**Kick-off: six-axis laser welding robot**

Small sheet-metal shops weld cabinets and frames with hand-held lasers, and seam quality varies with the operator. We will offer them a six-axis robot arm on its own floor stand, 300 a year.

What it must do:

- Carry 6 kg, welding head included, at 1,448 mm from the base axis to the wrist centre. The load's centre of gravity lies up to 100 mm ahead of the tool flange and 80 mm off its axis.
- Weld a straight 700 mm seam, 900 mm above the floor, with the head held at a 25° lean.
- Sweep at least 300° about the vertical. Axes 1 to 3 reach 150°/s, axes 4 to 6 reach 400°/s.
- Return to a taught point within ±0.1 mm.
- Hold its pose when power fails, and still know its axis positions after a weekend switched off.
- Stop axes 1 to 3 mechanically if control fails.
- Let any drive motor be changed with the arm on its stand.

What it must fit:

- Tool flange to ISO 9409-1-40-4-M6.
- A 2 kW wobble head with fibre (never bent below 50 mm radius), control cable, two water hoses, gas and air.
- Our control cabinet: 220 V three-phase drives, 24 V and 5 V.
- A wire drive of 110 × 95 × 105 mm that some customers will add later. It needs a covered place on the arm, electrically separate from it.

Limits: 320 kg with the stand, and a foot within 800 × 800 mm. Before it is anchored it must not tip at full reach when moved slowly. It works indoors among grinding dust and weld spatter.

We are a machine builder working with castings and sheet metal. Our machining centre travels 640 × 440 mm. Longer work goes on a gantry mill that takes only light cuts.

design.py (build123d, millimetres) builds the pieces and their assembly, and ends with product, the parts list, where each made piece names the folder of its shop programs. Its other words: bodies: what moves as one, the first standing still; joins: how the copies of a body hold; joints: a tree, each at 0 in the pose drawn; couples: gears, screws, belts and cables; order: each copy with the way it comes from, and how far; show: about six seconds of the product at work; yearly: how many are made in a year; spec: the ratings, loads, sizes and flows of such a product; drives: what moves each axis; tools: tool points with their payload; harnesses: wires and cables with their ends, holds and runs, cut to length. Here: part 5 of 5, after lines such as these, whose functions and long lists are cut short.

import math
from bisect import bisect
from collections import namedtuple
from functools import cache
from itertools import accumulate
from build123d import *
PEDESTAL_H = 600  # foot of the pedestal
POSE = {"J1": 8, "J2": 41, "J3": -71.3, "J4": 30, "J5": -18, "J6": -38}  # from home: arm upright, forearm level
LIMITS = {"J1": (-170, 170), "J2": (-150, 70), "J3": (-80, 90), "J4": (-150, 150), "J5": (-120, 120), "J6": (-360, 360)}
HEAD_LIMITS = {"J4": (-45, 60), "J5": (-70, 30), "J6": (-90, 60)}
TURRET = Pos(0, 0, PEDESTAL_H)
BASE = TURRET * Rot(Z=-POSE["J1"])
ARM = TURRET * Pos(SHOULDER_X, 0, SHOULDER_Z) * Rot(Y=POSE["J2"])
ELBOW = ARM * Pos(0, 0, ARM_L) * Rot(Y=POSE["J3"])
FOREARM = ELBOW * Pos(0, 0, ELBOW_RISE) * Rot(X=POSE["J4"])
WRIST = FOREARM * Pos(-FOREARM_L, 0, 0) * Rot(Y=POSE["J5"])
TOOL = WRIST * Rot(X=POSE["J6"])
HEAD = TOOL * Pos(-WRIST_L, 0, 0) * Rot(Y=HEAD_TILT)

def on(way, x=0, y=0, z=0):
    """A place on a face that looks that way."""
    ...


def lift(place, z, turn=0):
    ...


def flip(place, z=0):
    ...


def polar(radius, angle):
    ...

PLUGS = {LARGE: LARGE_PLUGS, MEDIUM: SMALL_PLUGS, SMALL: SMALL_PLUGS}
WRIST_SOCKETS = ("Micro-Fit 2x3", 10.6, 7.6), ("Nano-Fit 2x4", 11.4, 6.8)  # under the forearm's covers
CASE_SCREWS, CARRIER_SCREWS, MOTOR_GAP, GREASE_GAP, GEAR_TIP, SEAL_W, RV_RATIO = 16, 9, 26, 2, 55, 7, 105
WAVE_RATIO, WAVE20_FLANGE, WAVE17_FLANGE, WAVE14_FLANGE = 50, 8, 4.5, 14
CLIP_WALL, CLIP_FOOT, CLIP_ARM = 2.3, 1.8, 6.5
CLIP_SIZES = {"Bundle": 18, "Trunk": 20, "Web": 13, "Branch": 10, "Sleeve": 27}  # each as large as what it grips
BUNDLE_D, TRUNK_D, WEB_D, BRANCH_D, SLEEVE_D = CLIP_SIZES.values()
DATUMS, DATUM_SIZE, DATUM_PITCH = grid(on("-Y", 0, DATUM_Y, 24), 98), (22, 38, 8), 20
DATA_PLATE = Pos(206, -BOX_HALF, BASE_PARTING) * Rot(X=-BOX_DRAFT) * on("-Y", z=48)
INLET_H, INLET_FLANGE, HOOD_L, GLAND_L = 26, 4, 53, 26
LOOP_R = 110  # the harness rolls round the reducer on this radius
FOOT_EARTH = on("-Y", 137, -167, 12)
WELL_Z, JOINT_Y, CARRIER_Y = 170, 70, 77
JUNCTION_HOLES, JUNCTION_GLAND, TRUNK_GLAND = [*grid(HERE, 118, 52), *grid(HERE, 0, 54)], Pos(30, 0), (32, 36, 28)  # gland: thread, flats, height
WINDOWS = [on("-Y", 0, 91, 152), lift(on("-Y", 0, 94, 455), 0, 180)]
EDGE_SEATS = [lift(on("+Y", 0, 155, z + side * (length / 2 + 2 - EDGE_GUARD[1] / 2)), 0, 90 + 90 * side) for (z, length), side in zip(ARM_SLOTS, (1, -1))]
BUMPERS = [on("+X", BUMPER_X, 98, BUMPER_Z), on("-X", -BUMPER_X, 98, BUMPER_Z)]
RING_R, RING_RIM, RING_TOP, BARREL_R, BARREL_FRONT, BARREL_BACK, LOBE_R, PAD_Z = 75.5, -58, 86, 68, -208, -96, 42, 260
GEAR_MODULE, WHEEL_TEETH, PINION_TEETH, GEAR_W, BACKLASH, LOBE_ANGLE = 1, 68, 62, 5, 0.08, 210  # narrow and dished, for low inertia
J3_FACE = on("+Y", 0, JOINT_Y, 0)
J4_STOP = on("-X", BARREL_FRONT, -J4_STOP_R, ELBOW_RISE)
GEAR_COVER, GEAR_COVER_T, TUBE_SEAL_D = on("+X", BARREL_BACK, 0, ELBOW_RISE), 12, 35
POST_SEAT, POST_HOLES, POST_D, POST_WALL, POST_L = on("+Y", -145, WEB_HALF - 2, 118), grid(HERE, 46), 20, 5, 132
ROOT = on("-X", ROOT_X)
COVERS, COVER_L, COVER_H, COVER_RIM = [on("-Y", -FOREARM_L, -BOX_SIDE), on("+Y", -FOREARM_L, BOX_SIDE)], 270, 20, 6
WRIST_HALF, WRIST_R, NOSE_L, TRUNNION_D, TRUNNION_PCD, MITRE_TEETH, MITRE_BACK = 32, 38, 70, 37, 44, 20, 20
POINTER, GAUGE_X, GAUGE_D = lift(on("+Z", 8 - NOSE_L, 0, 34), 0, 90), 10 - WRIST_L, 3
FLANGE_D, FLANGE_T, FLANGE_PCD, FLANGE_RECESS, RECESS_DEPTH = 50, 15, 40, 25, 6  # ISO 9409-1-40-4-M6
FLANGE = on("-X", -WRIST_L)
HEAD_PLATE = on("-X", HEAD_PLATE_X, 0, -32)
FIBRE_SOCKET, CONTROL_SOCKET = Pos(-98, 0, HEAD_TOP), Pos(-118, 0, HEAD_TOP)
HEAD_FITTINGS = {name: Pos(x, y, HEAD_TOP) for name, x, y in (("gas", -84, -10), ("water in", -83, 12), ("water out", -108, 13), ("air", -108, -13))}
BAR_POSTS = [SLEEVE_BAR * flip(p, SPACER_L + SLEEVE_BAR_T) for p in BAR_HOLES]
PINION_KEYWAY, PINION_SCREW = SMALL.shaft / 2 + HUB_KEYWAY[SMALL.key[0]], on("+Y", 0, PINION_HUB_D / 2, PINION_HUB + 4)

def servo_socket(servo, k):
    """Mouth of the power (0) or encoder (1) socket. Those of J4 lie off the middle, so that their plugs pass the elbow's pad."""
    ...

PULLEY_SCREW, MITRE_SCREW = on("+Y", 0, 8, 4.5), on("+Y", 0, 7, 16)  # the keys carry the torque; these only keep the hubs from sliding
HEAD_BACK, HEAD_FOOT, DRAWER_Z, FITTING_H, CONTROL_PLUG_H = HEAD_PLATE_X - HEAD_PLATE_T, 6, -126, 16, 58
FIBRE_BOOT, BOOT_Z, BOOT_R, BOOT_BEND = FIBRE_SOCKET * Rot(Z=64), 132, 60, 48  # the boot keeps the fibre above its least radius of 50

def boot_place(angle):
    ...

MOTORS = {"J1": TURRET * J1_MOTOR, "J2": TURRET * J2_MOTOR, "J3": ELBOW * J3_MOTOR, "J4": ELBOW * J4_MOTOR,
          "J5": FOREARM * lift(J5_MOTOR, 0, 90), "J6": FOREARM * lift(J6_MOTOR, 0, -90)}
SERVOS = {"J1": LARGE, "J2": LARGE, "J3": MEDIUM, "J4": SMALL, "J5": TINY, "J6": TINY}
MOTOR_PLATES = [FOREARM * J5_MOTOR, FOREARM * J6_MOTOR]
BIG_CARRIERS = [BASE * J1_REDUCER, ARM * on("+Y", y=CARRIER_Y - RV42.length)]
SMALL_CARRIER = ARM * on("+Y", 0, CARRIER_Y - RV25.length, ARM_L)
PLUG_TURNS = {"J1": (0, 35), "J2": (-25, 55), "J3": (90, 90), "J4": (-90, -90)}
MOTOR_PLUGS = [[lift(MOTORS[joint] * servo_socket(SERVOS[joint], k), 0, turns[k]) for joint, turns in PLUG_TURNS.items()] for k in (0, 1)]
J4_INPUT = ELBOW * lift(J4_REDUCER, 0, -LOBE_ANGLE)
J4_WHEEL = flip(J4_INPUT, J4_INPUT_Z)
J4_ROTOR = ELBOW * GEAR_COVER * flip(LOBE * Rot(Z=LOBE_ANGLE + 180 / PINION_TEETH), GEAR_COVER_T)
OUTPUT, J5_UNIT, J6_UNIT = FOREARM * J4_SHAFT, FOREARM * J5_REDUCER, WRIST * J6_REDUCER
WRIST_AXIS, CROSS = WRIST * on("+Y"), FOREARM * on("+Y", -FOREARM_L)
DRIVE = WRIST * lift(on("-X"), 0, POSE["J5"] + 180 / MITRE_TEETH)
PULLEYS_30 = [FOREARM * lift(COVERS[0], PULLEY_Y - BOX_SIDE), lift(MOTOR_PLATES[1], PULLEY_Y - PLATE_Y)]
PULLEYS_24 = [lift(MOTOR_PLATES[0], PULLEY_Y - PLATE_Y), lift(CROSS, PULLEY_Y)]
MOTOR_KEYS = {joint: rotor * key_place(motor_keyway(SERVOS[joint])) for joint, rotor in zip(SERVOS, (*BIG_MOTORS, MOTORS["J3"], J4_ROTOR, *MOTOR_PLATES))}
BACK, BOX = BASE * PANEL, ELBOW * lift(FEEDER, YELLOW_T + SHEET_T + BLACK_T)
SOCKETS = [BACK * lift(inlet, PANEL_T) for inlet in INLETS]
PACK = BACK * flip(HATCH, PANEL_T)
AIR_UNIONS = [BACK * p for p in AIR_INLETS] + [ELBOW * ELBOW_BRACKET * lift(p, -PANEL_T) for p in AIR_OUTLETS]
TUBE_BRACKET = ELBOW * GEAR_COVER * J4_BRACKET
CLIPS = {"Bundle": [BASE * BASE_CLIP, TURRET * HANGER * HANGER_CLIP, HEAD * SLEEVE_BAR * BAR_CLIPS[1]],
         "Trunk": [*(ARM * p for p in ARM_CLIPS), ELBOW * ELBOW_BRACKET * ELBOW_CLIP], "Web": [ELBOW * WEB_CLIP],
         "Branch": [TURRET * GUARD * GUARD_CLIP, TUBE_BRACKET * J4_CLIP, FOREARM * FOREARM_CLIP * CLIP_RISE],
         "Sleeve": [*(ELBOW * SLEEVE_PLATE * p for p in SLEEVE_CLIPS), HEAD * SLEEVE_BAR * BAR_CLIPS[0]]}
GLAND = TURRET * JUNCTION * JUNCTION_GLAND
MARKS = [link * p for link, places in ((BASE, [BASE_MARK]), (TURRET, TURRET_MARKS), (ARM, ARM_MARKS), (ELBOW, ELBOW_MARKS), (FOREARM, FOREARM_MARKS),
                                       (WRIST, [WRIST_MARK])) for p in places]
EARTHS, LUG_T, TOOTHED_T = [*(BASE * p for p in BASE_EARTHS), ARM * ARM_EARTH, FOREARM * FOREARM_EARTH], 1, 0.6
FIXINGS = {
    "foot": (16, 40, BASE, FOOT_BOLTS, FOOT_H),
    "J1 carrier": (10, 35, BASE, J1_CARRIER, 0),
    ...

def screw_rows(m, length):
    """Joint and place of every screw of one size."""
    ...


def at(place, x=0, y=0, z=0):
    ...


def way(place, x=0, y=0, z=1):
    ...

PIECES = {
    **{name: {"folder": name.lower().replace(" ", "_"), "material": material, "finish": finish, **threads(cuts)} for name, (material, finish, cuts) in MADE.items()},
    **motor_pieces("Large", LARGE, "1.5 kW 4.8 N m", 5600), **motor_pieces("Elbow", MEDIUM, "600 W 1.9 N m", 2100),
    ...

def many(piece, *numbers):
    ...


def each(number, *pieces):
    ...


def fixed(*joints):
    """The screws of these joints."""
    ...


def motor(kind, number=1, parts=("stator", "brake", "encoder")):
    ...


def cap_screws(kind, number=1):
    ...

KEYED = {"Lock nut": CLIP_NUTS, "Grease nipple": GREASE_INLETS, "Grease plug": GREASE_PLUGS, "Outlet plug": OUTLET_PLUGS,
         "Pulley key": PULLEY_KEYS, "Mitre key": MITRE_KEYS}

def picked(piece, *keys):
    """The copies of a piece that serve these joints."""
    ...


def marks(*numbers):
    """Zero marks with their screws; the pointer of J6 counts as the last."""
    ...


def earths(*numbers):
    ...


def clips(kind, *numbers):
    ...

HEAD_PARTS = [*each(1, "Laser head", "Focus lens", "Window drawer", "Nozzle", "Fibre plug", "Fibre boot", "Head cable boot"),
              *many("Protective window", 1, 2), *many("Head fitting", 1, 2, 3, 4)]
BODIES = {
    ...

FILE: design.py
    "elbow": [*each(1, "Elbow housing", "Elbow seal", "Elbow reducer case", "Elbow case ring", "Elbow bracket", "Roll reducer housing", "Gear cover", "Tube seal",
                    "Roll seal", "Tube bracket", "Roll bearing outer", "Stop sleeve", "Insulating plate", "Feeder plate", "Feeder hood", "Feeder door",
                    "Roll buffer", "Sleeve plate", "Insulating sheet"), "Warning plate-2", *motor("Elbow"), *cap_screws("Elbow"), *motor("Roll"), *cap_screws("Roll"),
              *[name for k in (1, 2) for name in each(k, "Elbow main bearing", "Cover dowel", "Feeder end wall", "Sleeve post", "Elbow stop pin",
                                                      "Small power plug", "Small encoder plug")],
              *[name for k in (3, 4) for name in each(k, "Air union", "Union nut", "Grease nipple")], *picked("Grease plug", "J3", "J3 way", "J4"),
              *many("Stop buffer", 2, 3, 4, 5), *clips("Trunk", 3), *clips("Branch", 2), *clips("Web", 1), *clips("Sleeve", 1, 2), *marks(6, 7),
              *fixed("J3 motor", "J4 motor", "J3 case", "J4 reducer", "J4 stop", "gear cover", "tube bracket", "elbow bracket", "sleeve plate",
                     "feeder pad", "feeder corners", "feeder ends", "hood far", "hood near")],
    "forearm": [*each(1, "Forearm", "Roll reducer output", "Roll shaft", "Cable tube", "Roll bearing inner", "Name plate", "Bend belt", "Twist belt",
                      "Bend reducer housing", "Bend reducer bearing", "Fork bearing outer"), *motor("Wrist", 1), *motor("Wrist", 2),
                *[name for k in (1, 2) for name in each(k, "Side cover", "Motor plate")], *clips("Branch", 3), *marks(8, 9), *earths(5),
                *fixed("J4 shaft", "forearm", "J5 reducer", "J5 motor", "J6 motor", "J5 plate", "J6 plate", "near cover", "far cover")],
    "wrist": [*each(1, "Wrist body", "Bend reducer output", "Trunnion", "Fork bearing inner", "Bearing retainer", "Twist reducer housing"), "Bend reducer bearing-2",
              *[name for k in (1, 2) for name in each(k, "Cross bearing outer", "Drive bearing outer", "Small dowel")], *many("Wrist washer", *range(1, 7)),
              *each(1, "Cross seal", "Trunnion ring"), *picked("Grease nipple", "mitre"), *picked("Grease plug", "mitre"), *marks(10, 11),
              *fixed("J5 output", "trunnion", "retainer", "J6 reducer")],
    "tool": [*each(1, "Tool flange", "Twist reducer output", "Flange dowel", "Head spigot", "Head wedge", "Head plate"), *many("Small dowel", 3, 4, 5, 6),
             *picked("Outlet plug", "J6"), *HEAD_PARTS, "Sleeve bar-1", *many("Bar post", 1, 2), *clips("Sleeve", 3), *clips("Bundle", 3),
             *fixed("flange", "wedge", "head plate", "head", "sleeve bar")],
    **{f"J{k} rotor": each(k, "Large motor rotor", "Large key", "Large input gear") + fixed(f"J{k} gear") for k in (1, 2)},
    "J3 rotor": each(1, "Elbow motor rotor", "Elbow key", "Elbow input gear") + fixed("J3 gear"),
    "J4 input": each(1, "Roll reducer input", "Roll gear") + fixed("J4 wheel"),
    "J4 rotor": each(1, "Roll motor rotor", "Roll key", "Roll pinion", "Pinion set screw"),
    "J5 input": ["Bend reducer input-1", "Large pulley-1", "Set screw-3", *picked("Pulley key", "J5 input")],
    "J5 rotor": ["Wrist motor rotor-1", "Small pulley-1", "Set screw-1", *picked("Pulley key", "J5 rotor")],
    "J6 input": ["Twist reducer input-1", "Drive shaft-1", *many("Drive bearing inner", 1, 2), "Mitre gear-2", "Set screw-6", *fixed("J6 cam"),
                 *picked("Mitre key", "J6 input")],
    "J6 cross shaft": ["Cross shaft-1", "Mitre gear-1", "Small pulley-2", *many("Set screw", 2, 5), *many("Cross bearing inner", 1, 2),
                       *picked("Pulley key", "J6 cross shaft"), *picked("Mitre key", "J6 cross shaft")],
    "J6 rotor": ["Wrist motor rotor-2", "Large pulley-2", "Set screw-4", *picked("Pulley key", "J6 rotor")]}

# ---------------------------------------------------------------- Axes and drives
AXES = {"J1": ("base", "turret", TURRET), "J2": ("turret", "lower arm", ARM * on("+Y", y=JOINT_Y)), "J3": ("lower arm", "elbow", ELBOW * J3_FACE),
        "J4": ("elbow", "forearm", FOREARM * on("+X", BARREL_FRONT)), "J5": ("forearm", "wrist", WRIST_AXIS), "J6": ("wrist", "tool", WRIST * on("+X", -NOSE_L))}
SHAFTS = {"J1 rotor": ("turret", MOTORS["J1"]), "J2 rotor": ("turret", MOTORS["J2"]), "J3 rotor": ("elbow", MOTORS["J3"]),
          "J4 input": ("elbow", J4_INPUT), "J4 rotor": ("elbow", J4_ROTOR), "J5 input": ("forearm", flip(J5_UNIT)), "J5 rotor": ("forearm", MOTORS["J5"]),
          "J6 input": ("wrist", lift(DRIVE, 30)), "J6 cross shaft": ("wrist", lift(CROSS, 35)), "J6 rotor": ("forearm", MOTORS["J6"])}


def hinge(name, parent, child, place, **more):
    return {"name": name, "type": "hinge", "on": parent, "moves": child, "at": at(place), "axis": way(place), **more}


def reduced(shaft, axis, ratio, *between):
    return {"follows": shaft, "drive": axis, "ratio": ratio, "between": list(between), "unit": True}


# The controller keeps the ranges, which are those of the bare flange. Past both ends J1 to J4 meet their stops.
JOINTS = [*[hinge(name, *axis, range=[end - POSE[name] for end in LIMITS[name]]) for name, axis in AXES.items()],
          *[hinge(name, parent, name, place) for name, (parent, place) in SHAFTS.items()]]
COUPLES = [
    reduced("J1 rotor", "J1", RV_RATIO, "Large input gear-1", "Large reducer carrier-1"),
    reduced("J2 rotor", "J2", RV_RATIO, "Large input gear-2", "Large reducer carrier-2"),
    reduced("J3 rotor", "J3", -RV_RATIO, "Elbow input gear-1", "Elbow reducer carrier-1"),
    reduced("J4 input", "J4", WAVE_RATIO, "Roll reducer input-1", "Roll reducer output-1"),
    reduced("J5 input", "J5", WAVE_RATIO, "Bend reducer input-1", "Bend reducer output-1"),
    reduced("J6 input", "J6", WAVE_RATIO, "Twist reducer input-1", "Twist reducer output-1"),
    {"follows": "J4 rotor", "drive": "J4 input", "ratio": -WHEEL_TEETH / PINION_TEETH, "between": ["Roll pinion-1", "Roll gear-1"]},
    {"follows": "J5 rotor", "drive": "J5 input", "between": ["Small pulley-1", "Large pulley-1"], "belt": "Bend belt-1"},
    {"follows": "J6 cross shaft", "drive": "J6 input", "ratio": -1, "between": ["Mitre gear-1", "Mitre gear-2"]},
    {"follows": "J6 rotor", "drive": "J6 cross shaft", "between": ["Large pulley-2", "Small pulley-2"], "belt": "Twist belt-1"}]
# J4: 0.64 N m through 62 to 68 is 0.70 at the unit; its drag takes 0.25, and 50 to 1 makes 22 of the rest.
RATINGS = {"J1": ("Large", 1, 410, 1000, 175), "J2": ("Large", 2, 410, 1000, 175), "J3": ("Elbow", 1, 165, 490, 210),
           "J4": ("Roll", 1, 22, 56, 450), "J5": ("Wrist", 1, 14, 34, 450), "J6": ("Wrist", 2, 7, 18, 630)}
DRIVES = [{"joint": joint, "by": motor(kind, k, ("stator", "rotor")), "rated": rated, "peak": peak, "speed": speed, "brake": True,
           **({"with": "J5"} if joint == "J6" else {})} for joint, (kind, k, rated, peak, speed) in RATINGS.items()]
JOINS = [
    *[["Column-1", plate, "weld"] for plate in ("Floor plate-1", "Top plate-1")],
    *[[gusset, other, "weld"] for gusset in many("Gusset", 1, 2, 3, 4) for other in each(1, "Column", "Floor plate", "Top plate")],
    # Dowels (m6) and seals come oversize and are drawn at their nominal size; the unions' collets grip the air plugs
    *[[a, b, "press"] for a, b in (
        ("Base dowel-1", "Top plate-1"), ("Base dowel-2", "Top plate-1"), ("Cover dowel-1", "Elbow housing-1"), ("Cover dowel-2", "Elbow housing-1"),
        ("Flange dowel-1", "Tool flange-1"),
        ("Large seal-1", "Waist motor seat-1"), ("Large seal-2", "Turret-1"), ("Elbow seal-1", "Elbow housing-1"), ("Tube seal-1", "Gear cover-1"),
        ("Roll seal-1", "Gear cover-1"), ("Cross seal-1", "Trunnion-1"), ("Head spigot-1", "Head wedge-1"),
        ("Air plug-1", "Air union-1"), ("Air plug-2", "Air union-2"))],
    *[[f"Small dowel-{k}", "Wrist body-1" if k < 3 else "Head plate-1", "press"] for k in range(1, 7)],
    # Each bearing has one tight ring and one that slides.
    *[[a, b, "press"] for a, b in (
        ("Roll bearing inner-1", "Roll shaft-1"), ("Fork bearing inner-1", "Trunnion-1"), ("Drive bearing inner-1", "Drive shaft-1"),
        ("Drive bearing inner-2", "Drive shaft-1"), ("Cross bearing outer-1", "Trunnion-1"), ("Cross bearing outer-2", "Trunnion-1"))],
    *[[f"Bumper sleeve-{k}", f"Bumper-{(k + 1) // 2}", "press"] for k in (1, 2, 3, 4)],
    *[[f"Stop buffer-{k}", f"Elbow stop pin-{k // 2}" if k > 1 else "Waist stop pin-1", "press"] for k in range(1, 6)],
    ["Roll buffer-1", "Stop sleeve-1", "press"],
    ["Waist stop pin-1", "Base-1", "glue"], *[[pin, "Elbow housing-1", "glue"] for pin in many("Elbow stop pin", 1, 2)],  # retaining compound, which lets go when hot
    ["Cable tube-1", "Roll shaft-1", "glue"],  # retaining compound, which also shuts the grease in
    ["Name plate-1", "Forearm-1", "glue"], ["Glide tape-1", "Base-1", "glue"], ["Data plate-1", "Base-1", "glue"],
    ["Warning plate-1", "Turret-1", "glue"], ["Warning plate-2", "Elbow housing-1", "glue"],
    *[[guard, "Lower arm-1", "glue"] for guard in many("Edge guard", 1, 2)]]


# ---------------------------------------------------------------- Order of assembly
def put(names, place, travel, toward=(0, 0, 1)):
    return {"put": [names] if isinstance(names, str) else names, "from": way(place, *toward), "travel": travel}


def screwed(*joints, travel=60):
    return [put(fixed(joint), dict(screw_rows(*FIXINGS[joint][:2]))[joint], travel) for joint in joints]

def screwed_from_aside(joint):
    """Screws under an overhang come in from the side, then along their axis."""
    m, length = FIXINGS[joint][:2]
    places = [place for name, place in screw_rows(m, length) if name == joint]
    middle = sum((place.position for place in places), Vector()) / len(places)
    return [{"put": [name], "path": [[round((length + m) * v, 3) for v in way(place)], [round(v, 3) for v in (place.position - middle).normalized() * 250]]}
            for name, place in zip(fixed(joint), places)]


def group(name, first, *steps):
    return {"group": name, "steps": [{"put": [first] if isinstance(first, str) else first}, *steps]}


def fitted(piece, *keys):
    return [put(name, KEYED[piece][key], 40) for key in keys for name in picked(piece, key)]


def clipped(kind, *numbers, toward=(0, 0, 1)):
    return [step for k in numbers for joint in [f"{kind} clip {k}"]
            for step in (put(f"{kind} clip-{k}", CLIPS[kind][k - 1], 60, toward), *screwed(joint), *fitted("Lock nut", joint))]


def marked(*numbers):
    places = [*MARKS, WRIST * POINTER]
    return [put(names, places[k - 1], 20) for k in numbers for names in (marks(k)[:1], marks(k)[1:])]


def whole_motor(kind, k=1):
    return motor(kind, k, ("stator", "brake", "encoder", "rotor")) + cap_screws(kind, k)


def bearing(kind, k=1):
    return each(k, f"{kind} bearing outer", f"{kind} bearing inner")


def wave_unit(kind):
    return [f"{kind} reducer {part}-1" for part in ("housing", "output", "input")] + many("Bend reducer bearing", 1, 2) * (kind == "Bend")


def geared_motor(joint, kind, k):
    place = MOTORS[joint]
    return group(f"{joint} motor", whole_motor(kind, k), put(f"{kind} key-{k}", MOTOR_KEYS[joint], 70),
                 put(f"{kind} input gear-{k}", place, 60), *screwed(f"{joint} gear"))


def sealed_reducer(joint, kind, k):
    unit = each(k, f"{kind} reducer case", f"{kind} reducer carrier") + many(f"{kind} main bearing", 2 * k - 1, 2 * k)
    return group(f"{joint} reducer", unit, put(f"{kind} case ring-{k}", flip(MOTORS[joint]), 30), put(f"{kind} face ring-{k}", MOTORS[joint], 20))


def cycloid_drive(joint, kind, k):
    """Seal and reducer go in from the output side, the motor with its gear from the other."""
    place = MOTORS[joint]
    return [put(f"{kind} seal-{k}", place, 150), put(f"@{joint} reducer", place, 150), *screwed(f"{joint} case", travel=120),
            put(f"@{joint} motor", flip(place), 200), *screwed(f"{joint} motor", travel=220)]


def wrist_drive(joint, k, pulley, screw):
    plate = MOTOR_PLATES[k - 1]
    return group(f"{joint} motor", whole_motor("Wrist", k), put(f"Motor plate-{k}", plate, 40), *screwed(f"{joint} motor", travel=100),
                 *fitted("Pulley key", f"{joint} rotor"), put(pulley, plate, 40), put(screw, plate * PULLEY_SCREW, 30))


# Screws, set screws and grease plugs go in with thread locker; gear cover, side covers and panel on liquid gasket: neither is listed
# The J1 motor rises on its seat until the spigot is free, then moves back from under the shoulder and out: steps in x and z.
J1_MOTOR_WAY = [(0, 16), (8, 14), (18, 22), (17, 0), (0, 60), (8, 40), (0, 200)]
ORDER = [
    {"put": ["Floor plate-1"]}, put("Column-1", BASE, 100), put(many("Gusset", 1, 2, 3, 4), BASE, 600), put("Top plate-1", BASE, 100),
    put(many("Base dowel", 1, 2), BASE, 40),
    *[build(*drive) for drive in (("J1", "Large", 1), ("J2", "Large", 2), ("J3", "Elbow", 1)) for build in (geared_motor, sealed_reducer)],
    group("waist motor", "Waist motor seat-1", put("Large seal-1", MOTORS["J1"], 30), put("@J1 motor", TURRET, 80), *screwed("J1 motor", travel=220),
          put("Motor seat ring-1", MOTORS["J1"], 60)),
    group("waist drive", "Waist adapter-1", *fitted("Grease nipple", "J1"), *fitted("Grease plug", "J1"), put("@J1 reducer", MOTORS["J1"], 150), *screwed("J1 case")),
    group("turret", "Turret-1", put("@waist drive", flip(TURRET), 260), *screwed("adapter"), put(many("Lifting eye", 1, 2), TURRET, 120),
          *cycloid_drive("J2", "Large", 2), *fitted("Grease nipple", "J2"), *fitted("Grease plug", "J2"), *marked(2, 3),
          put("Warning plate-1", TURRET, 20)),
    group("loop hanger", "Loop hanger-1", *clipped("Bundle", 2)),
    group("waist", "Base-1", put("Glide sheet-1", BASE, 130), *screwed("glide sheet", travel=130), put("Glide tape-1", BASE, 130), *marked(1),
          put("Waist stop pin-1", BASE, 100), put("Stop buffer-1", BASE, 30), *fitted("Outlet plug", "J1"),
          put("Washer-5", BASE * FOOT_EARTH, 30), put(many("Datum block", 1, 2), BASE * DATUMS[0], 30), *screwed("outer earth", "datum"),
          put("Data plate-1", BASE * DATA_PLATE, 20),
          # The base's harness is laid and clamped in the open drum. Its upper end is passed through the well's floor as the turret comes down.
          put("Bundle clip-1", BACK, 170), *screwed("Bundle clip 1", travel=170), *[put(name, EARTHS[k - 1], 170) for k in (1, 2, 3) for name in earths(k)],
          put("@turret", TURRET, 100), *screwed("J1 carrier", travel=120), put("@loop hanger", TURRET, 120), *screwed("hanger", travel=120)),
    put("@waist", BASE, 60), *screwed_from_aside("foot"),
    group("arm", "Lower arm-1", put(many("Window plate", 1, 2), ARM * WINDOWS[0], 40), *screwed("windows"), *marked(4, 5),
          *[step for k, pad in enumerate(BUMPERS, 1) for step in (
              put(f"Bumper-{k}", ARM * pad, 30), *[put(many(piece, 2 * k - 1, 2 * k), ARM * pad, 30) for piece in ("Bumper sleeve", "Washer", "Bumper screw")])],
          *fitted("Outlet plug", "J2", "J3"), put(many("Edge guard", 1, 2), ARM * EDGE_SEATS[0], 30)),
    put("@arm", BIG_CARRIERS[1], 80), *screwed("J2 carrier", travel=90),
    {"put": ["@waist motor"], "path": [[x, 0, z] for x, z in J1_MOTOR_WAY]}, *screwed("motor seat", travel=320),
    put("Cable guard-1", TURRET, 50), *screwed("guard"),
    group("roll shaft", "Roll shaft-1", put("Cable tube-1", OUTPUT, 140), put(bearing("Roll"), flip(OUTPUT), 130)),
    group("J4 motor", "Gear cover-1", put(["Tube seal-1", "Roll seal-1"], flip(J4_ROTOR), 30), put(whole_motor("Roll"), flip(J4_ROTOR), 50),
          *screwed("J4 motor", travel=100), put("Roll key-1", MOTOR_KEYS["J4"], 30), put("Roll pinion-1", J4_ROTOR, 40),
          put("Pinion set screw-1", J4_ROTOR * PINION_SCREW, 60)),
    group("elbow", "Elbow housing-1", put(many("Elbow stop pin", 1, 2), ELBOW * J3_FACE, 70), *[put(many("Stop buffer", k, k + 2), ELBOW * J3_FACE, 50) for k in (2, 3)],
          *cycloid_drive("J3", "Elbow", 1), put(wave_unit("Roll"), OUTPUT, 120), *screwed("J4 reducer", travel=100),
          put("Roll gear-1", J4_WHEEL, 50), *screwed("J4 wheel"), put("@roll shaft", OUTPUT, 150), *screwed("J4 shaft", travel=80),
          put(many("Cover dowel", 1, 2), ELBOW * GEAR_COVER, 30), put("@J4 motor", ELBOW * GEAR_COVER, 30), *screwed("gear cover", travel=25),
          *fitted("Grease nipple", "J3", "J4"), *fitted("Grease plug", "J3", "J3 way", "J4"), *marked(6, 7),
          put("Warning plate-2", ELBOW, 20)),
    put("@elbow", flip(SMALL_CARRIER), 80), *screwed("J3 carrier", travel=90),
    group("elbow bracket", "Elbow bracket-1", put(many("Air union", 3, 4), AIR_UNIONS[2], 30), put(many("Union nut", 3, 4), flip(AIR_UNIONS[2]), 30)),
    put("@elbow bracket", ELBOW, 50), *screwed("elbow bracket"),
    # These plugs come on the harness, and only their coupling rings turn
    *[put(f"{PLUGS[SERVOS[joint]][k].name}-{i % 2 + 1}", MOTOR_PLUGS[k][i], 9) for i, joint in enumerate(PLUG_TURNS) for k in (0, 1)],
    group("drive shaft", "Drive shaft-1", put(bearing("Drive", 1), flip(DRIVE), 40), put(bearing("Drive", 2), DRIVE, 40),
          *fitted("Mitre key", "J6 input"), put("Mitre gear-2", flip(DRIVE), 30), put("Set screw-6", DRIVE * MITRE_SCREW, 20)),
    group("trunnion", "Trunnion-1", put(bearing("Fork"), flip(CROSS), 30), put("Cross seal-1", flip(CROSS), 20), put(bearing("Cross", 1), flip(CROSS), 20),
          put(bearing("Cross", 2), CROSS, 20), put("Trunnion ring-1", flip(CROSS), 20), put("Cross shaft-1", flip(CROSS), 50),
          *fitted("Pulley key", "J6 cross shaft"), *fitted("Mitre key", "J6 cross shaft"), put("Mitre gear-1", flip(CROSS), 30), put("Set screw-5", CROSS * MITRE_SCREW, 30)),
    group("J5 reducer", wave_unit("Bend"), *fitted("Pulley key", "J5 input")),
    wrist_drive("J5", 1, "Small pulley-1", "Set screw-1"), wrist_drive("J6", 2, "Large pulley-2", "Set screw-4"),
    group("wrist", "Wrist body-1", put(many("Small dowel", 1, 2), flip(CROSS), 30), *fitted("Grease nipple", "mitre"), *fitted("Grease plug", "mitre"), *marked(10)),
    group("forearm", "Forearm-1", put("Name plate-1", FOREARM, 20), *marked(8, 9),
          put("@wrist", FOREARM * ROOT, 120), put("@J5 reducer", flip(J5_UNIT), 50), put(many("Wrist washer", *range(1, 7)), CROSS, 90),
          *screwed("J5 reducer", "J5 output", travel=90), put("@drive shaft", DRIVE, 80), put("Bearing retainer-1", DRIVE, 40), *screwed("retainer"),
          put(wave_unit("Twist"), DRIVE, 40), *screwed("J6 reducer", "J6 cam"), put("@trunnion", CROSS, 60), *screwed("trunnion"),
          put("Large pulley-1", PULLEYS_30[0], 30), put("Set screw-3", PULLEYS_30[0] * PULLEY_SCREW, 12),
          put("Small pulley-2", CROSS, 30), put("Set screw-2", PULLEYS_24[1] * PULLEY_SCREW, 12),
          put("@J5 motor", MOTORS["J5"], 110), put("@J6 motor", MOTORS["J6"], 110),
          {"put": ["Bend belt-1", "Twist belt-1"], "in_place": "wound"},  # endless: slipped over the flanges with the motors slid inward
          *screwed("J5 plate", "J6 plate"),
          put("Tool flange-1", DRIVE, 30), *screwed("flange"), put("Flange dowel-1", DRIVE, 20), *fitted("Outlet plug", "J6"), *marked(11)),
    put("@forearm", OUTPUT, 60), *screwed_from_aside("forearm"), *[put(name, ELBOW * J4_STOP, 40) for name in each(1, "Stop sleeve", "Roll buffer")], *screwed("J4 stop", travel=70),
    # The arm's harness comes with its gland and cover. It is drawn in and plugged to the base's; its clips close round it and its earth lugs are screwed down.
    group("junction cover", "Junction cover-1", put("Trunk gland-1", GLAND, 30), put("Gland nut-1", flip(GLAND), 30)),
    put("@junction cover", GLAND, 60), *screwed("junction cover"), *clipped("Trunk", 1, 2, 3), *clipped("Branch", 1), *clipped("Web", 1),
    *clipped("Branch", 3, toward=(0, 0.2, 1)),
    group("tube bracket", "Tube bracket-1", *clipped("Branch", 2)), put("@tube bracket", TUBE_BRACKET, 60), *screwed("tube bracket"),
    *[put(name, EARTHS[k - 1], 170) for k in (4, 5) for name in earths(k)],
    put("Side cover-1", FOREARM * COVERS[0], 40), put("Side cover-2", CROSS, 40), *screwed("near cover", "far cover"),
    group("battery cover", "Battery cover-1", put("Battery pack-1", PACK, 30), *screwed("battery pack")),
    group("panel", "Connector panel-1", put(many("Connector housing", 1, 2), BACK, 40), *screwed("inlets"),
          put(["Spare port cap-1", *many("Air union", 1, 2)], BACK, 40), put(["Spare port nut-1", *many("Union nut", 1, 2), *many("Standoff", 1, 2)], flip(BACK), 30),
          put("Battery board-1", flip(BACK), 30), *screwed("board")),
    put("@panel", BACK, 60), *screwed("panel"), put("@battery cover", BACK, 60), *screwed("battery cover"),
    *[put(each(k, "Connector hood", "Hood gland"), BACK, 60) for k in (1, 2)], put(many("Air plug", 1, 2), BACK, 30),
    # The latches come hinged on their housings and swing over the hoods' pins
    *[put(many("Connector latch", k, k + 2), BACK, 50, (0, side, 0)) for k, side in ((1, 1), (2, -1))],
    group("feeder box", "Feeder plate-1", put(many("Feeder end wall", 1, 2), BOX, 30), *screwed("feeder ends"), put("Feeder hood-1", BOX, 130),
          put("Feeder door-1", BOX, 30, (0, 1, 0)), *screwed("hood far", "hood near")),
    put("Insulating plate-1", BOX, 30), *screwed("feeder pad"), put("Insulating sheet-1", BOX, 30), put("@feeder box", BOX, 30), *screwed("feeder corners", travel=140),
    group("head wedge", "Head wedge-1", put("Head spigot-1", flip(DRIVE), 20)),
    group("head plate", "Head plate-1", put(many("Small dowel", 3, 4), flip(HEAD * HEAD_PLATE), 20), put(many("Small dowel", 5, 6), HEAD * HEAD_PLATE, 20)),
    put("@head wedge", DRIVE, 30), *screwed("wedge"), put("@head plate", HEAD * HEAD_PLATE, 30), *screwed("head plate"),
    put(HEAD_PARTS, HEAD * HEAD_PLATE, 60), *screwed("head", travel=30),
    put(many("Sleeve post", 1, 2), ELBOW * POST_SEAT, 140), put("Sleeve plate-1", ELBOW * POST_SEAT, 30), *screwed("sleeve plate", travel=160),
    group("sleeve bar", "Sleeve bar-1", *clipped("Sleeve", 3), *clipped("Bundle", 3)),
    put(many("Bar post", 1, 2), HEAD * BAR_POSTS[0], 30), put("@sleeve bar", HEAD * BAR_POSTS[0], 50), *screwed("sleeve bar", travel=100), *clipped("Sleeve", 1, 2)]

# ---------------------------------------------------------------- Wiring, inside the links
# The controller stands in its own cabinet; its stop button drops the drives' contactor and the brake supply.
# X1, 220 V three-phase from servo drives 1 to 6: J1 and J2 7 A, J3 3.5 A, J4 1.6 A, J5 and J6 1.1 A, three times that for seconds;
#     24 V from the brake relays of drives 1 to 6: 0.7, 0.7, 0.5, 0.3 and twice 0.25 A. Six wires reach each motor.
# X2, 5 V 0.15 A and RS-485 from the encoder inputs of drives 1 to 6: three pairs to each encoder, the data pair screened all the way.
#     The third pair carries 3.6 V, under 1 mA, from the battery board, which keeps the turn counts without power.
#     Each screen's drain wire has a pole of its own in every plug.
# The base's harness, of fine-stranded wires, stays inside the castings. It serves J1 and J2 and ends behind the turret's junction cover,
#     in X3 (J3, J4), X4 (J5, J6), X5 (their encoders) and two air couplings. The arm's harness goes on from there in jacketed robot cable.
# Earth comes in on the leading contact of X1. Turret and elbow are bonded by their motors' leads, lower arm and forearm by leads of their own.
# Head: fibre from the 2 kW source, 24 V 2 A and RS-485 from the wobble controller, water in and out, shield gas, air.
# Size and current of the phases, then of the brake.
MOTOR_WIRES = {"J1": (18, 7, 24, 0.7), "J2": (18, 7, 24, 0.7), "J3": (20, 3.5, 22, 0.5), "J4": (22, 1.6, 22, 0.3), "J5": (24, 1.1, 24, 0.25), "J6": (24, 1.1, 24, 0.25)}
PHASES = {"U": "red", "V": "white", "W": "black", "PE": "green-yellow", "BK+": "brown", "BK-": "blue"}
SIGNALS = {"5V": "red", "0V": "black", "SD+": "blue", "SD-": "violet", "SCREEN": "grey", "BAT+": "orange", "BAT-": "brown"}
HOSE_COLOURS = {"gas": "red", "water in": "blue", "water out": "white", "air": "white"}
ARM_CABLES = {"J3": ("X3", 0, 0.34, 6), "J4": ("X3", 6, 0.34, 6), "J5": ("X4", 0, 0.25, 5.6), "J6": ("X4", 6, 0.25, 5.6)}  # plug, pins before it, mm2, diameter
BREAKS = {"X3": ("Mini-Fit 2x7", 96, 184), "X4": ("Mini-Fit 2x8", 96, 208), "X5": ("DF11 2x14", 96, 196),
          "coupling 1": ("fitting", 90, 219), "coupling 2": ("fitting", 100, 219)}  # kind, y and z in the turret
BREAK_X, BOND_PIN, BOND, DATA_PINS = -28, 13, "AWG16 PTFE flex green-yellow", (3, 4, 5)


def held(kind, k):
    clip = CLIPS[kind][k - 1]
    return {"by": f"{kind} clip-{k}", "at": at(clip, z=CLIP_SIZES[kind] / 2 + CLIP_WALL), "along": way(clip, 0, 1, 0)}


def breakout(link, place, along):
    return {"at": at(link, *place), "along": way(link, *along)}


def end(copy, by, place, **more):
    return {"on": copy, "by": by, "at": at(place), "out": way(place), **more}


def open_end(link, place, out):
    return {"by": "open", "at": at(link, *place), "out": way(link, *out)}


def via(link, *points):
    return [at(link, *point) for point in points]


def round_loop(link, z, *angles):
    return via(link, *[(*polar(LOOP_R + 6, angle), z) for angle in angles])


def motor_end(joint, k):
    kind, number = RATINGS[joint][:2]
    copy, socket = motor(kind, number)[k + 1], MOTORS[joint] * servo_socket(SERVOS[joint], k)
    if joint in PLUG_TURNS:
        plug, i = PLUGS[SERVOS[joint]][k], list(PLUG_TURNS).index(joint)
        return end(copy, plug.kind, MOTOR_PLUGS[k][i] * on("+Y", 0, plug.drop, plug.length), drawn=f"{plug.name}-{i % 2 + 1}",
                   keyed="shell size, lead length and label", **({"after": f"{plug.name}-{i + 1}"} if i < 2 else {}))
    return end(copy, WRIST_SOCKETS[k][0], socket, row=way(socket, 1, 0, 0), exit=way(FOREARM, -1 if (joint, k) == ("J5", 1) else 1, 0, 0),
               keyed="housing, lead length and label")


def earth_end(k):
    return end(earths(k)[1], "ring M5", EARTHS[k - 1] * on("+X"), row=way(EARTHS[k - 1]))


def net(joint, name):
    return name if name in ("PE", "BAT+", "BAT-") else f"{joint}_{name}"


def phases(joint):
    """Pin at the motor, net, colour and amps."""
    _, amps, _, brake = MOTOR_WIRES[joint]
    return [(pin, net(joint, name), colour, (amps, amps, amps, 0, brake, brake)[pin - 1]) for pin, (name, colour) in enumerate(PHASES.items(), 1)]


def signals(joint):
    return [(pin, net(joint, name), colour, 0.15 * (pin < 3)) for pin, (name, colour) in enumerate(SIGNALS.items(), 1)]


def power_pin(joint, pin):
    """Where a motor's wire ends in the base's harness."""
    return f"{ARM_CABLES[joint][0]}.{ARM_CABLES[joint][1] + pin}" if joint in ARM_CABLES else f"{joint} power.{pin}"


def signal_pin(joint, pin):
    return f"X5.{len(SIGNALS) * list(ARM_CABLES).index(joint) + pin}" if joint in ARM_CABLES else f"{joint} encoder.{pin}"


def cable(kind, d, cores):
    """A jacketed cable from rows as those of single wires."""
    return {"kind": kind, "d": d, "from": cores[0][1].split(".")[0], "to": cores[0][2].split(".")[0],
            "cores": [[name, a.split(".")[1], b.split(".")[1], colour, amps] for name, a, b, colour, amps in cores]}


def motor_ends(*joints):
    return {f"{joint} {kind}": motor_end(joint, k) for joint in joints for k, kind in enumerate(("power", "encoder"))}


def air_ends(*numbers):
    return {f"air {k}": end(f"Air union-{k}", "fitting", flip(AIR_UNIONS[k - 1], -8)) for k in numbers}


def break_ends(side, other, **more):
    """One half of each inline pair."""
    return {name: {**open_end(TURRET, (BREAK_X, y, z), (side, 0, 0)), "by": kind, "body": "turret", "row": way(TURRET, 0, 1, 0), "mates": f"{other}.{name}",
                   "keyed": "number of poles and label", **more} for name, (kind, y, z) in BREAKS.items()}


def sleeved(*runs):
    return [{"via": run, "cover": "sleeve"} for run in runs]


# The panel's leads lie in loops in the connector box, so that it can be laid 180 mm aside with everything connected.
BASE_HARNESS = {
    "name": "Base", "after": "Glide tape-1",
    "ends": {**{f"X{k}": end("Connector panel-1", "heavy-duty 42", flip(socket, -12), drawn=f"Connector housing-{k}", amps=10, keyed="coding pins")
                for k, socket in enumerate(SOCKETS, 1)},
             **motor_ends("J1", "J2"), **air_ends(1, 2), **{f"earth {k}": earth_end(k) for k in (2, 3)}, **break_ends(-1, "Arm"),
             "battery": {"board": "Battery board-1", "ref": "J3"}},
    "holds": {"rib": held("Bundle", 1), "hanger": held("Bundle", 2), "guard": held("Branch", 1),
              "box": breakout(BASE, (134, 36, 36), (0.45, 0.9, 0.05)), "waist": breakout(TURRET, (107, 22, 176), (-0.15, 0.35, 0.92)),
              "well": breakout(TURRET, (30, -67, 212), (-1, 0, 0.3)), "junction": breakout(TURRET, (-78, 88, 197), (0.75, 0.66, 0))},
    "runs": [*sleeved(["X1", 250, *via(BASE, (200, -4, 70), (168, 8, 88), (178, 52, 94), (178, 84, 72), (156, 72, 44)), "box"],
                      ["X2", 290, *via(BASE, (196, 52, 66), (158, 18, 64), (160, -24, 52), (196, -20, 42), (200, 26, 40), (170, 62, 36)), "box"],
                      ["battery", 225, *via(BASE, (228, -42, 38), (226, -8, 30), (218, 40, 30), (176, 72, 28)), "box"]),
             ["air 1", 310, *via(BASE, (190, -82, 47), (176, -50, 36), (196, 0, 28), (200, 56, 28), (166, 76, 32)), "box"],
             ["air 2", 310, *via(BASE, (186, -88, 31), (166, -52, 28), (190, 0, 26), (206, 50, 26), (190, 82, 27), (162, 76, 29)), "box"],
             ["earth 2", 175, *via(BASE, (114, 22, 86), (142, 52, 84), (152, 66, 56)), "box"],
             ["earth 3", 160, *via(BASE, (112, 44, 84), (138, 66, 78), (148, 66, 52)), "box"],
             *sleeved(["box", 78, "rib"],
                      ["rib", 640, *round_loop(BASE, 30, -50, -75, -100, -122), *round_loop(BASE, 48, -144), *round_loop(BASE, 84, -152),
                       *round_loop(BASE, 120, -144), *round_loop(TURRET, 136, -128, -105, -82, -60, -38), "hanger"],
                      ["hanger", 66, "waist", 62, *via(TURRET, (112, 20, 204)), "guard"],
                      ["waist", 255, *via(TURRET, (92, 38, 206), (62, 62, 210), (10, 64, 206), (-50, 56, 200), (-78, 64, 197)), "junction"],
                      ["waist", 175, *via(TURRET, (96, 20, 208), (80, -10, 222), (66, -55, 212)), "well"]),
             *[["junction", length, name] for name, length in zip(BREAKS, (45, 45, 50, 58, 61))],
             {"via": ["guard", 175, *via(TURRET, (174, -6, 204), (156, -28, 190), (126, -16, 206)), "J1 power"], "cover": "orange conduit 7"},
             {"via": ["waist", 170, *via(TURRET, (98, 30, 215), (74, 34, 270)), "J1 encoder"], "cover": "green sleeve"},
             {"via": ["well", 200, *via(TURRET, (-40, -66, 246), (-85, -58, 248), (-116, -62, 256)), "J2 power"], "cover": "orange sleeve"},
             {"via": ["well", 255, *via(TURRET, (-40, -70, 256), (-72, -72, 262), (-74, -98, 284), (-64, -130, 312)), "J2 encoder"], "cover": "green sleeve"}],
    "wires": [*[[name, f"X1.{6 * k + pin}", power_pin(joint, pin), f"AWG{size if pin < 5 else thin} PTFE flex 600 V {colour}", amps]
                for k, (joint, (size, _, thin, _)) in enumerate(MOTOR_WIRES.items()) for pin, name, colour, amps in phases(joint)],
              *[[name, f"X2.{5 * k + pin}" if pin < 6 else f"battery.{2 * k + pin - 5}", signal_pin(joint, pin), f"AWG26 PTFE flex {colour}", amps]
                for k, joint in enumerate(MOTORS) for pin, name, colour, amps in signals(joint) if pin not in DATA_PINS],
              *[["PE", f"earth {k}.1", f"X{k + 1}.{BOND_PIN}", BOND] for k in (2, 3)]],
    "cables": [*[cable("2x0.14 screened robot cable, twisted pair", 4,
                       [(name, f"X2.{5 * k + pin}", signal_pin(joint, pin), colour, amps) for pin, name, colour, amps in signals(joint) if pin in DATA_PINS])
                 for k, joint in enumerate(MOTORS)],
               *[{"kind": "PU hose 4x2.5", "d": 4, "from": f"air {k}", "to": f"coupling {k}"} for k in (1, 2)]]}
# J2 and J3 are crossed in free arches, which take most of the turn as twist. The wrist motors' cables lose their jackets where they enter the J4 tube.
# Gland and junction cover are threaded on at the bench, before the housings of X3 to X5; nothing is pinned on the robot.
ARM_HARNESS = {
    "name": "Arm", "after": "@forearm",
    "ends": {**break_ends(1, "Base", fitted_in_place=True), **motor_ends(*ARM_CABLES), **air_ends(3, 4), **{f"earth {k}": earth_end(k) for k in (4, 5)},
             "jackets": {"by": "strip", "body": "elbow", **breakout(CLIPS["Branch"][1], (0, -16, BRANCH_D / 2 + CLIP_WALL), (0, 1, 0))}},
    "holds": {"gland": {"by": "Trunk gland-1", "at": at(GLAND, z=TRUNK_GLAND[2] - 8), "along": way(GLAND)},
              **{f"trunk {k}": held("Trunk", k) for k in (1, 2, 3)}, "web": held("Web", 1), "tube": held("Branch", 2), "forearm": held("Branch", 3),
              "elbow": breakout(ELBOW, (-46, 88, 118), (0.05, -0.85, 0.52))},
    "runs": [*[[name, length, *via(TURRET, (14, y + 12, (z + 197) / 2)), "gland"] for (name, (_, y, z)), length in zip(BREAKS.items(), (100, 100, 108, 120, 110))],
             *sleeved(["gland", 425, *via(TURRET, (8, 235, 213), (-38, 259, 255), (-79, 241, 306), (-98, 199, 356), (-90, 157, 409)), "trunk 1"],
                      ["trunk 1", 400, *via(ARM, (0, 128, 190), (0, 122, 240), (0, 120, 320), (0, 122, 385), (0, 128, 430)), "trunk 2"],
                      ["trunk 2", 330, *via(ARM, (-3, 153, 561), (-17, 187, 599), (-49, 219, 624), (-99, 226, 634), (-137, 194, 626)), "trunk 3"],
                      ["trunk 3", 56, "elbow"],
                      ["elbow", 205, *via(ELBOW, (-54, 40, 134), (-62, -16, 116), (-72, -54, 92)), "web"],
                      ["elbow", 142, *via(ELBOW, (-24, 58, 144), (-10, 28, 168)), "jackets", 16, "tube"],
                      ["tube", 435, *via(FOREARM, (-90, 0, 0), (-170, 0, 0), (-320, 0, -6)), "forearm"]),
             ["trunk 1", 85, *via(ARM, (-16, 140, 142)), "earth 4"], ["forearm", 75, *via(FOREARM, (-434, 0, -6)), "earth 5"],
             ["elbow", 105, *via(ELBOW, (-64, 52, 118), (-62, 32, 106)), "air 3"], ["elbow", 98, *via(ELBOW, (-62, 62, 126), (-68, 48, 110)), "air 4"],
             *[["web", length, *via(ELBOW, *points), name] for name, length, points in (
                 ("J3 power", 145, [(-92, -68, 0), (-78, -80, -44)]), ("J3 encoder", 170, [(-94, -76, 0), (-76, -112, -44)]),
                 ("J4 power", 180, [(-86, -84, 18), (-62, -104, 56), (-36, -102, 90)]),
                 ("J4 encoder", 215, [(-86, -90, 12), (-54, -112, 52), (-12, -102, 90)]))],
             ["forearm", 60, "J5 power"], ["forearm", 180, *via(FOREARM, (-500, -16, 26), (-540, -18, 28), (-557, 8, 29), (-542, 33, 31)), "J5 encoder"],
             ["forearm", 125, *via(FOREARM, (-505, -4, 27)), "J6 power"], ["forearm", 133, *via(FOREARM, (-505, -12, 26), (-545, -26, 30)), "J6 encoder"]],
    "wires": [*[[name, f"jackets.{ARM_CABLES[joint][1] + pin}", f"{joint} power.{pin}", f"0.25 mm2 PTFE flex 600 V {colour}", amps]
                for joint in ("J5", "J6") for pin, name, colour, amps in phases(joint)],
              *[["PE", f"X{k - 1}.{BOND_PIN}", f"earth {k}.1", BOND] for k in (4, 5)]],
    "cables": [*[cable(f"6x{area} robot cable, 600 V", d, [(name, power_pin(joint, pin), f"jackets.{first + pin}" if plug == "X4" else f"{joint} power.{pin}", colour, amps)
                                                           for pin, name, colour, amps in phases(joint)]) for joint, (plug, first, area, d) in ARM_CABLES.items()],
               *[cable("6x0.14 screened robot cable, twisted pairs", 5,
                       [(name, signal_pin(joint, pin), f"{joint} encoder.{pin}", colour, amps) for pin, name, colour, amps in signals(joint)]) for joint in ARM_CABLES],
               *[{"kind": "PU hose 4x2.5", "d": 4, "from": f"coupling {k}", "to": f"air {k + 2}"} for k in (1, 2)]]}
EARTH_LEAD = {
    "name": "Earth lead", "after": earths(1)[1],
    "ends": {"base": earth_end(1), "X1 PE": end("Connector housing-1", "ferrule", flip(SOCKETS[0] * Pos(0, 24), -12))},
    "runs": [["base", 330, *via(BASE, (118, -10, 88), (146, -30, 70), (150, -66, 44), (164, -92, 70), (174, -62, 98), (200, -12, 98)), "X1 PE"]],
    "wires": [["PE", "X1 PE.1", "base.1", "2.5 mm2 green-yellow"]]}
BATTERY_LEAD = {
    "name": "Battery lead", "after": "@panel",
    "ends": {"pack": end("Battery pack-1", "lead", PACK * Pos(26.5, 0, 9)), "board": {"board": "Battery board-1", "ref": "J1"}},
    "runs": [["pack", 110, *via(BASE, (208, -42, 92), (212, -68, 100), (225, -82, 86), (226, -74, 68)), "board"]],
    "wires": [["PACK1", "pack.1", "board.1", "AWG24 red", 0.001], ["BAT-", "pack.2", "board.2", "AWG24 black", 0.001]]}
FLOOR_CABLES = [{
    "name": f"{name} cable",
    "ends": {"hood": end(f"Connector hood-{k}", "heavy-duty 42", lift(socket, INLET_H + HOOD_L + GLAND_L), drawn=f"Hood gland-{k}", amps=10, keyed="coding pins"),
             "cabinet": open_end(BASE, (640, y, 8 - PEDESTAL_H), (-1, 0, 0))},
    "runs": [["hood", 860, *via(BASE, (420, y, 36), (456, y, -60), (462, y, -300), (490, y, -540)), "cabinet"]],
    "cables": [{"kind": f"{name.lower()} cable, black", "d": d, "from": "hood", "to": "cabinet", "amps": amps}]}
    for k, (name, socket, y, d, amps) in enumerate(zip(("Motor", "Encoder"), SOCKETS, (0, 50), (14, 11), (7, 0.15)), 1)]
# The process bundle is clamped to the elbow and to the head, so fibre and hoses lie slack and still at their plugs. Its loop serves HEAD_LIMITS.
PROCESS_DRESS = {
    "name": "Process dress",
    "ends": {"source": open_end(TURRET, (40, 440, 15 - PEDESTAL_H), (-0.4, 1, 0)),
             "fibre": end("Fibre boot-1", "mould", HEAD * FIBRE_BOOT * boot_place(BOOT_BEND)),
             "control": end("Head cable boot-1", "mould", HEAD * lift(CONTROL_SOCKET, CONTROL_PLUG_H)),
             **{name: end(f"Head fitting-{k}", "fitting", HEAD * lift(place, FITTING_H)) for k, (name, place) in enumerate(HEAD_FITTINGS.items(), 1)}},
    "holds": {"elbow 1": held("Sleeve", 1), "elbow 2": held("Sleeve", 2), "head": held("Sleeve", 3), "fan": held("Bundle", 3)},
    "runs": [{"via": ["source", 2680, *via(TURRET, (0, 670, -585), (170, 870, -585), (420, 820, -585), (520, 570, -550), (470, 380, -400), (375, 280, -170), (286, 245, 20),
                                           (206, 220, 243), (170, 190, 512)), "elbow 1", 76, "elbow 2",
                      850, *via(TURRET, (40, 175, 768), (-59, 130, 677), (-115, 130, 607), (-182, 130, 535), (-260, 130, 485), (-330, 128, 470),
                                (-392, 124, 484), (-438, 116, 526), (-468, 114, 578)), "head"], "cover": "grey conduit 20"},
             *sleeved(["head", 55, "fan"]),
             ["fan", 150, *via(HEAD, (-56, 95, 162), (-73, 58, 183)), "fibre"],
             ["fan", 228, *via(HEAD, (-56, 96, 146), (-84, 62, 152), (-104, 22, 120)), "control"],
             ["fan", 248, *via(HEAD, (-52, 92, 144), (-66, 56, 146), (-70, 16, 115), (-74, -6, 65)), "gas"],
             ["fan", 238, *via(HEAD, (-48, 90, 142), (-44, 54, 138), (-32, 22, 102), (-48, 12, 56)), "water in"],
             ["fan", 278, *via(HEAD, (-60, 98, 154), (-90, 66, 168), (-108, 30, 140), (-107, 14, 83)), "water out"],
             ["fan", 262, *via(HEAD, (-56, 94, 148), (-76, 56, 144), (-82, 12, 110), (-96, -16, 62)), "air"]],
    "cables": [{"kind": "fibre, yellow", "d": 5, "from": "source", "to": "fibre"},
               {"kind": "4x0.5 screened robot cable", "d": 6, "from": "source", "to": "control", "amps": 2},
               *[{"kind": f"PU hose 6x4 {colour}", "d": 6, "from": "source", "to": name} for name, colour in HOSE_COLOURS.items()]]}

# ---------------------------------------------------------------- At work: a straight seam of 800 mm, the head leaning 25 degrees
SEAM = [(40.2, -16.2, -25.4, 16.8, -31.4, -39.2), (28.6, -8.4, -34.8, 10.6, -27.8, -23.2), (15, -4, -39.6, 0.8, -26.4, -1.6),
        (0.6, -4.1, -39.5, -10, -27.2, 21.6), (-13, -8.6, -34.6, -18, -30.1, 41.3)]
CLEAR_OF_WORK = (-135, 5, -30, 45, -45, -55)


def move(angles, seconds, **more):
    limits = {**LIMITS, **HEAD_LIMITS}
    assert all(low <= angle <= high for angle, (low, high) in zip(angles, limits.values()))
    return {"move": {joint: round(angle - POSE[joint], 1) for joint, angle in zip(POSE, angles)}, "seconds": seconds, **more}


product = {
    "name": "Six-axis laser welding robot", "yearly": 300, "pieces": PIECES, "bodies": BODIES, "joins": JOINS, "joints": JOINTS, "couples": COUPLES,
    "drives": DRIVES, "order": ORDER,
    # The payload includes the head with its bracket and sleeve clamp, 1.9 kg.
    "tools": [{"on": "Tool flange-1", "at": at(TOOL * FLANGE), "payload_kg": 6,
               "ranges_with_head": {joint: [end - POSE[joint] for end in ends] for joint, ends in HEAD_LIMITS.items()}}],
    "harnesses": [BASE_HARNESS, ARM_HARNESS, EARTH_LEAD, BATTERY_LEAD, *FLOOR_CABLES, PROCESS_DRESS],
    "show": [move(SEAM[0], 1), *[move(point, 0.6, steady=True) for point in SEAM[1:]], move(CLEAR_OF_WORK, 1.3), move(POSE.values(), 1.5)],
    "spec": {"grams": 284000, "volts": 220, "mates": [["Tool flange-1", f"PCD {FLANGE_PCD}"]]}}
